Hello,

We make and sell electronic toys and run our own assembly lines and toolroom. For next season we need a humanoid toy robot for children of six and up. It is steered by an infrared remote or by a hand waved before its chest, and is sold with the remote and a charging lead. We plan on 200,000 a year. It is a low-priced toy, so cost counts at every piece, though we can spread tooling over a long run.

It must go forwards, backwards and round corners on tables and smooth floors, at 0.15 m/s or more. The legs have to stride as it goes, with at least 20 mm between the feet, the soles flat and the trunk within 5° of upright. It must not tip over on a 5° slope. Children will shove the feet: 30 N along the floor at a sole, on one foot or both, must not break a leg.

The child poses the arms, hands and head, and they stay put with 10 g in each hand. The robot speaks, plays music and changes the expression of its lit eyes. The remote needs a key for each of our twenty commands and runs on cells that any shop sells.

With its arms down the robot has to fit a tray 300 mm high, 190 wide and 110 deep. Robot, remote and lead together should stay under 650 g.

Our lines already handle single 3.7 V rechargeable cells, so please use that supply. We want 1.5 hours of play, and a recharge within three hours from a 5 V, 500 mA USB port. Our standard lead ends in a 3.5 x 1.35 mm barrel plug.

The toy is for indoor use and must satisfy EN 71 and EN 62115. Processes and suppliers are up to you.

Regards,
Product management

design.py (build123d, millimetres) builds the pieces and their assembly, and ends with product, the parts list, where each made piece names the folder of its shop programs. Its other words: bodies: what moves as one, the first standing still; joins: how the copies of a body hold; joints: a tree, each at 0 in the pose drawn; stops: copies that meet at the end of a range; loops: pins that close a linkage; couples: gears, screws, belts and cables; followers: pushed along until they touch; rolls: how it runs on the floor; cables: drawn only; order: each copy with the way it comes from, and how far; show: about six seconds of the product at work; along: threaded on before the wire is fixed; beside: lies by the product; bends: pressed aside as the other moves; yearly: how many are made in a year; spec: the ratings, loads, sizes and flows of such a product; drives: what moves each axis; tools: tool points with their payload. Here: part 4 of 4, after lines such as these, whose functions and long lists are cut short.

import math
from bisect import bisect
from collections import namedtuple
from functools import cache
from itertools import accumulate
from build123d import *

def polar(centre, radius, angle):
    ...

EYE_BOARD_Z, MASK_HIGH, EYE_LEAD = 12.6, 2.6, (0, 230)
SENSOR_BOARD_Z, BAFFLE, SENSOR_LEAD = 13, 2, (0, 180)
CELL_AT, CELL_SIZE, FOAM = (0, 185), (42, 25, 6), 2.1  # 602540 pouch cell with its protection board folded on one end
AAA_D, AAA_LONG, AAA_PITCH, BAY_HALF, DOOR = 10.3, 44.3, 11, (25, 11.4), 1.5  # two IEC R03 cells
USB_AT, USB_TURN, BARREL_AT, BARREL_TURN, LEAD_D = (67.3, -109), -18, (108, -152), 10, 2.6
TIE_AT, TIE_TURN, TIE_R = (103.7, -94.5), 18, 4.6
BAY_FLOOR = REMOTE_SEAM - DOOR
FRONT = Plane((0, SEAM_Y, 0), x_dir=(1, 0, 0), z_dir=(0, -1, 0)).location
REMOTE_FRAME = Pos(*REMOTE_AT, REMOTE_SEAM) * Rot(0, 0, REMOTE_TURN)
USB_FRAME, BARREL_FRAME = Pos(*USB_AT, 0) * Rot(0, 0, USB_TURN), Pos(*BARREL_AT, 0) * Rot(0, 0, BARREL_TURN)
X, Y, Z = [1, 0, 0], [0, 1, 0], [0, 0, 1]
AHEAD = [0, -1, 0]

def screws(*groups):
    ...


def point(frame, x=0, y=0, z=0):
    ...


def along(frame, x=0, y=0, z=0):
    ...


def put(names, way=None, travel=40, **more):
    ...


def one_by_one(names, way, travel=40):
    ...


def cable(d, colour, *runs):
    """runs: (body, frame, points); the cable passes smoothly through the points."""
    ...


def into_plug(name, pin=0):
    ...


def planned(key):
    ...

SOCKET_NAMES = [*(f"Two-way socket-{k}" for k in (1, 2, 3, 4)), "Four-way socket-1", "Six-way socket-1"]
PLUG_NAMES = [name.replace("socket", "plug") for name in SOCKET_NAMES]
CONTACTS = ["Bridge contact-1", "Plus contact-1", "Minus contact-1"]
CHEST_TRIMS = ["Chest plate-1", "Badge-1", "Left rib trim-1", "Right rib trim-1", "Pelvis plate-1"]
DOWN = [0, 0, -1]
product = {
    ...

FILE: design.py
    "beside": ["Remote bottom-1", "USB plug-1", "Barrel plug-1"],
    # Supply rails
    #   5 V, 0.3 A: charging lead -> charge socket -> diode -> linear charger on the main board (4.2 V, 290 mA)
    #   3.7 V, 2 A at most: protected cell -> its two leads -> power transistor -> two H-bridges, speaker amplifier, 3.3 V regulator
    #   3.3 V, 0.1 A: regulator -> controller, sound store, sensor board, eye board
    #   3 V, 0.1 A: two AAA cells -> contacts -> remote board and its emitter
    # Left and right motor: one bridge and one resettable fuse (holds 0.35 A, trips at 0.7) each, two 28 AWG leads through knee and hip stub to a keyed plug
    # A motor takes 0.13 A rolling, 0.22 A when its tyres slip, 0.35 A as rated and 0.75 A stalled; in play the robot takes about 0.35 A in all
    # Both motors starting on a full cell, with sound and eyes on, take 1.8 A; the controller brakes a motor to rest before it reverses it
    # Speaker (0.35 W at most): its amplifier, two leads. Eyes: three controller outputs, four leads through the neck
    # Gesture emitters, infrared receiver and power button: controller, six leads 105 long, whose loop lies in the belly once the chest is on
    # The button turns the power transistor on; the controller holds it, and lets go at the next press, when left idle, or when the cell runs low
    "cables": [
        *planned("cables"),
        *(cable(1, colour, ("trunk", FRONT, [(-CELL_SIZE[0] / 2, 176 + k, -12), (-23, 176 + k, -12), (-24.3 - 0.6 * k, 171, -12), (-24.5 - 0.6 * k, 166.5, -8), (-24 - 0.6 * k, 166.5, 1), (k - 22.5, 169, 7), *into_plug("Cell", k)]))
          for k, colour in ((1, "red"), (-1, "black"))),
        *(cable(0.8, colour, ("trunk", FRONT, [(11, 184 + 2 * k, -18.3), (14, 182 + 2 * k, -17.8), (21, 176.5 + k, -17.6), (24 + 0.5 * k, 170.5, -13), (24.5 + 0.6 * k, 166.5, -8), (24 + 0.6 * k, 166.5, 1), (22.5 + k, 169, 7), *into_plug("Speaker", k)]))
          for k, colour in ((1, "yellow"), (-1, "white"))),
        *(cable(0.8, colour, ("trunk", FRONT, [(k, SENSOR_LEAD[1], SENSOR_BOARD_Z), (k, SENSOR_LEAD[1], SENSOR_BOARD_Z - 1), (0.9 * k, 176, 9), (0.5 * k, 160, 9), (0.45 * k, 146, 9.3), (0.45 * k, 142.5, 6.2), (0.45 * k, 146, 3),
                                               (0.5 * k, 160, 3), (0.7 * k - 1, 176, 3.5), (k - 6, 188, 6), (k - 8, 194, 8.3), *into_plug("Sensor", k)]))
          for k, colour in zip(range(-5, 6, 2), ("red", "black", "yellow", "green", "blue", "white"))),
        *(cable(0.8, colour, ("head", FRONT, [(k, EYE_LEAD[1], EYE_BOARD_Z), (k, EYE_LEAD[1], EYE_BOARD_Z - 3), (0.7 * k, 227, 2), (0.5 * k, 219, 0)]),
                ("trunk", FRONT, [(0.5 * k, 211, 0), (2 + 0.6 * k, 206, 5), (6.5 + k, 201.5, 8.5), *into_plug("Eye", k)]))
          for k, colour in zip(range(-3, 4, 2), ("yellow", "green", "blue", "black"))),
        cable(LEAD_D, "black", ("trunk", USB_FRAME, [(0, 31, 4), (0, 35, 4)]),
              ("trunk", Location(), [(x, y, z) for x, y, z in (
                  (84, -63, 3), (94, -56, 2), (102, -66, 2), (105, -92, 2), (113, -112, 2), (120, -128, 2), (112, -134, 2), (104, -120, 2), (103, -96, 4.6), (88, -84, 2), (82, -70, 2), (90, -62, 5.5),
                  (99, -72, 5), (106, -94, 4.8), (119, -114, 2), (122, -130, 4.6), (112, -128, 5), (106, -110, 4.6), (101, -94, 2), (91, -76, 2), (93, -66, 7.5), (100, -76, 7.6), (104, -96, 7.3), (104, -118, 5))]),
              ("trunk", BARREL_FRAME, [(0.5, 21, 4), (0.5, 17, 4)])),
        # The twist tie round the coiled lead
        cable(0.8, "black", ("trunk", Pos(*TIE_AT, TIE_R + 0.4) * Rot(0, 0, TIE_TURN), [(x, (a - 630) / 300, z) for a in range(225, 1036, 45) for x, z in [polar((0, 0), TIE_R, a)]]))],
    # The tyres, the finger rings and the neck ring are stretched on; the motor leads get their plugs after they have passed the hip stubs
    # Each leg slides in from its side while the trunk lies open, so that its stub, its link pin and the rocker are all in view
    "order": [
        *planned("order"),
        {"group": "rocker", "steps": [put("Rocker sleeve-1"), put("Rocker rod-1", X)]},
        {"group": "encoder", "steps": [put("Remote board-1"), put("Remote emitter-1", DOWN)]},
        {"group": "face", "steps": [put("Head front-1"), put("Brow gem-1", AHEAD), *one_by_one(["Visor-1", "Eye mask-1", "Eye board-1"], Y), put(screws("eyes"), Y)]},
        {"group": "head", "steps": [put("Head back-1"), *one_by_one(["Crown-1", "Ear cap-1", "Ear cap-2", "@face"], AHEAD, 60), put(screws("head"), Y), put("Neck ring-1", DOWN)]},
        {"group": "sensors", "steps": [put("Sensor board-1"), put(["Switch-1", "Switch plunger-1"], AHEAD)]},
        {"group": "chest", "steps": [put("Trunk front-1"), *one_by_one(CHEST_TRIMS, AHEAD), *one_by_one(["Power button-1", "Sensor baffle-1", "@sensors"], Y), put(screws("sensors"), Y), put("Light pipe-1", AHEAD)]},
        {"group": "controller", "steps": [put("Main board-1"), put(SOCKET_NAMES, AHEAD), put("Charge socket-1", Y)]},
        put("Trunk back-1"), *one_by_one(["Speaker-1", "Foam pad-1", "Cell-1", "Foam pad-2", "@controller"], AHEAD), put(screws("main board"), AHEAD), put(["Detent tongue-1", "Detent tongue-2"], AHEAD),
        put("@rocker", AHEAD), put("@left leg", X), put("@right leg", [-1, 0, 0]),
        *one_by_one(["@left arm", "@right arm", "@head"], AHEAD, 90), put(PLUG_NAMES, AHEAD), put("@chest", AHEAD, 60), put(screws("trunk"), Y),
        put("Remote bottom-1", Z), put("@encoder", Z), *one_by_one(CONTACTS, DOWN), *one_by_one(["Keypad-1", "Remote face-1", "Remote top-1"], Z), put(screws("remote"), DOWN),
        *one_by_one(["AAA cell-1", "AAA cell-2"], DOWN),
        put("Battery door-1", along(REMOTE_FRAME, 0, -0.94, -0.34), turn={"at": point(REMOTE_FRAME, 0, BAY_HALF[1] + 1, -BAY_FLOOR), "axis": along(REMOTE_FRAME, x=1), "angle": 20}), put("Door screw-1", DOWN),
        put(["USB plug-1", "USB shell-1"], Z), put(["Barrel plug-1", "Barrel tip-1"], Z)],
    "show": [
        {"light": True, "seconds": 0.3},
        {"move": {"left hip": 14, "roll": 14}, "seconds": 0.6},
        {"move": {"left hip": -14, "roll": 40}, "seconds": 0.8},
        {"move": {"left hip": 14, "roll": 66}, "seconds": 0.8},
        {"move": {"left hip": 0, "roll": 0}, "seconds": 0.8},
        {"move": {"left shoulder": 90, "left elbow": 65, "left fingers": 40, "right lift": 60, "right elbow": -15, "right fingers": 40, "neck": 28}, "seconds": 1},
        {"move": {"left shoulder": 0, "left lift": 60, "left elbow": -5, "right shoulder": 108, "right lift": 0, "right elbow": 55, "neck": -28}, "seconds": 1},
        {"move": {"left lift": 0, "left elbow": 0, "left fingers": 0, "right shoulder": 0, "right elbow": 0, "right fingers": 0, "neck": 0}, "seconds": 0.8}],
    "spec": {"grams": 558, "volts": 3.7, "run_hours": 1.5},
}
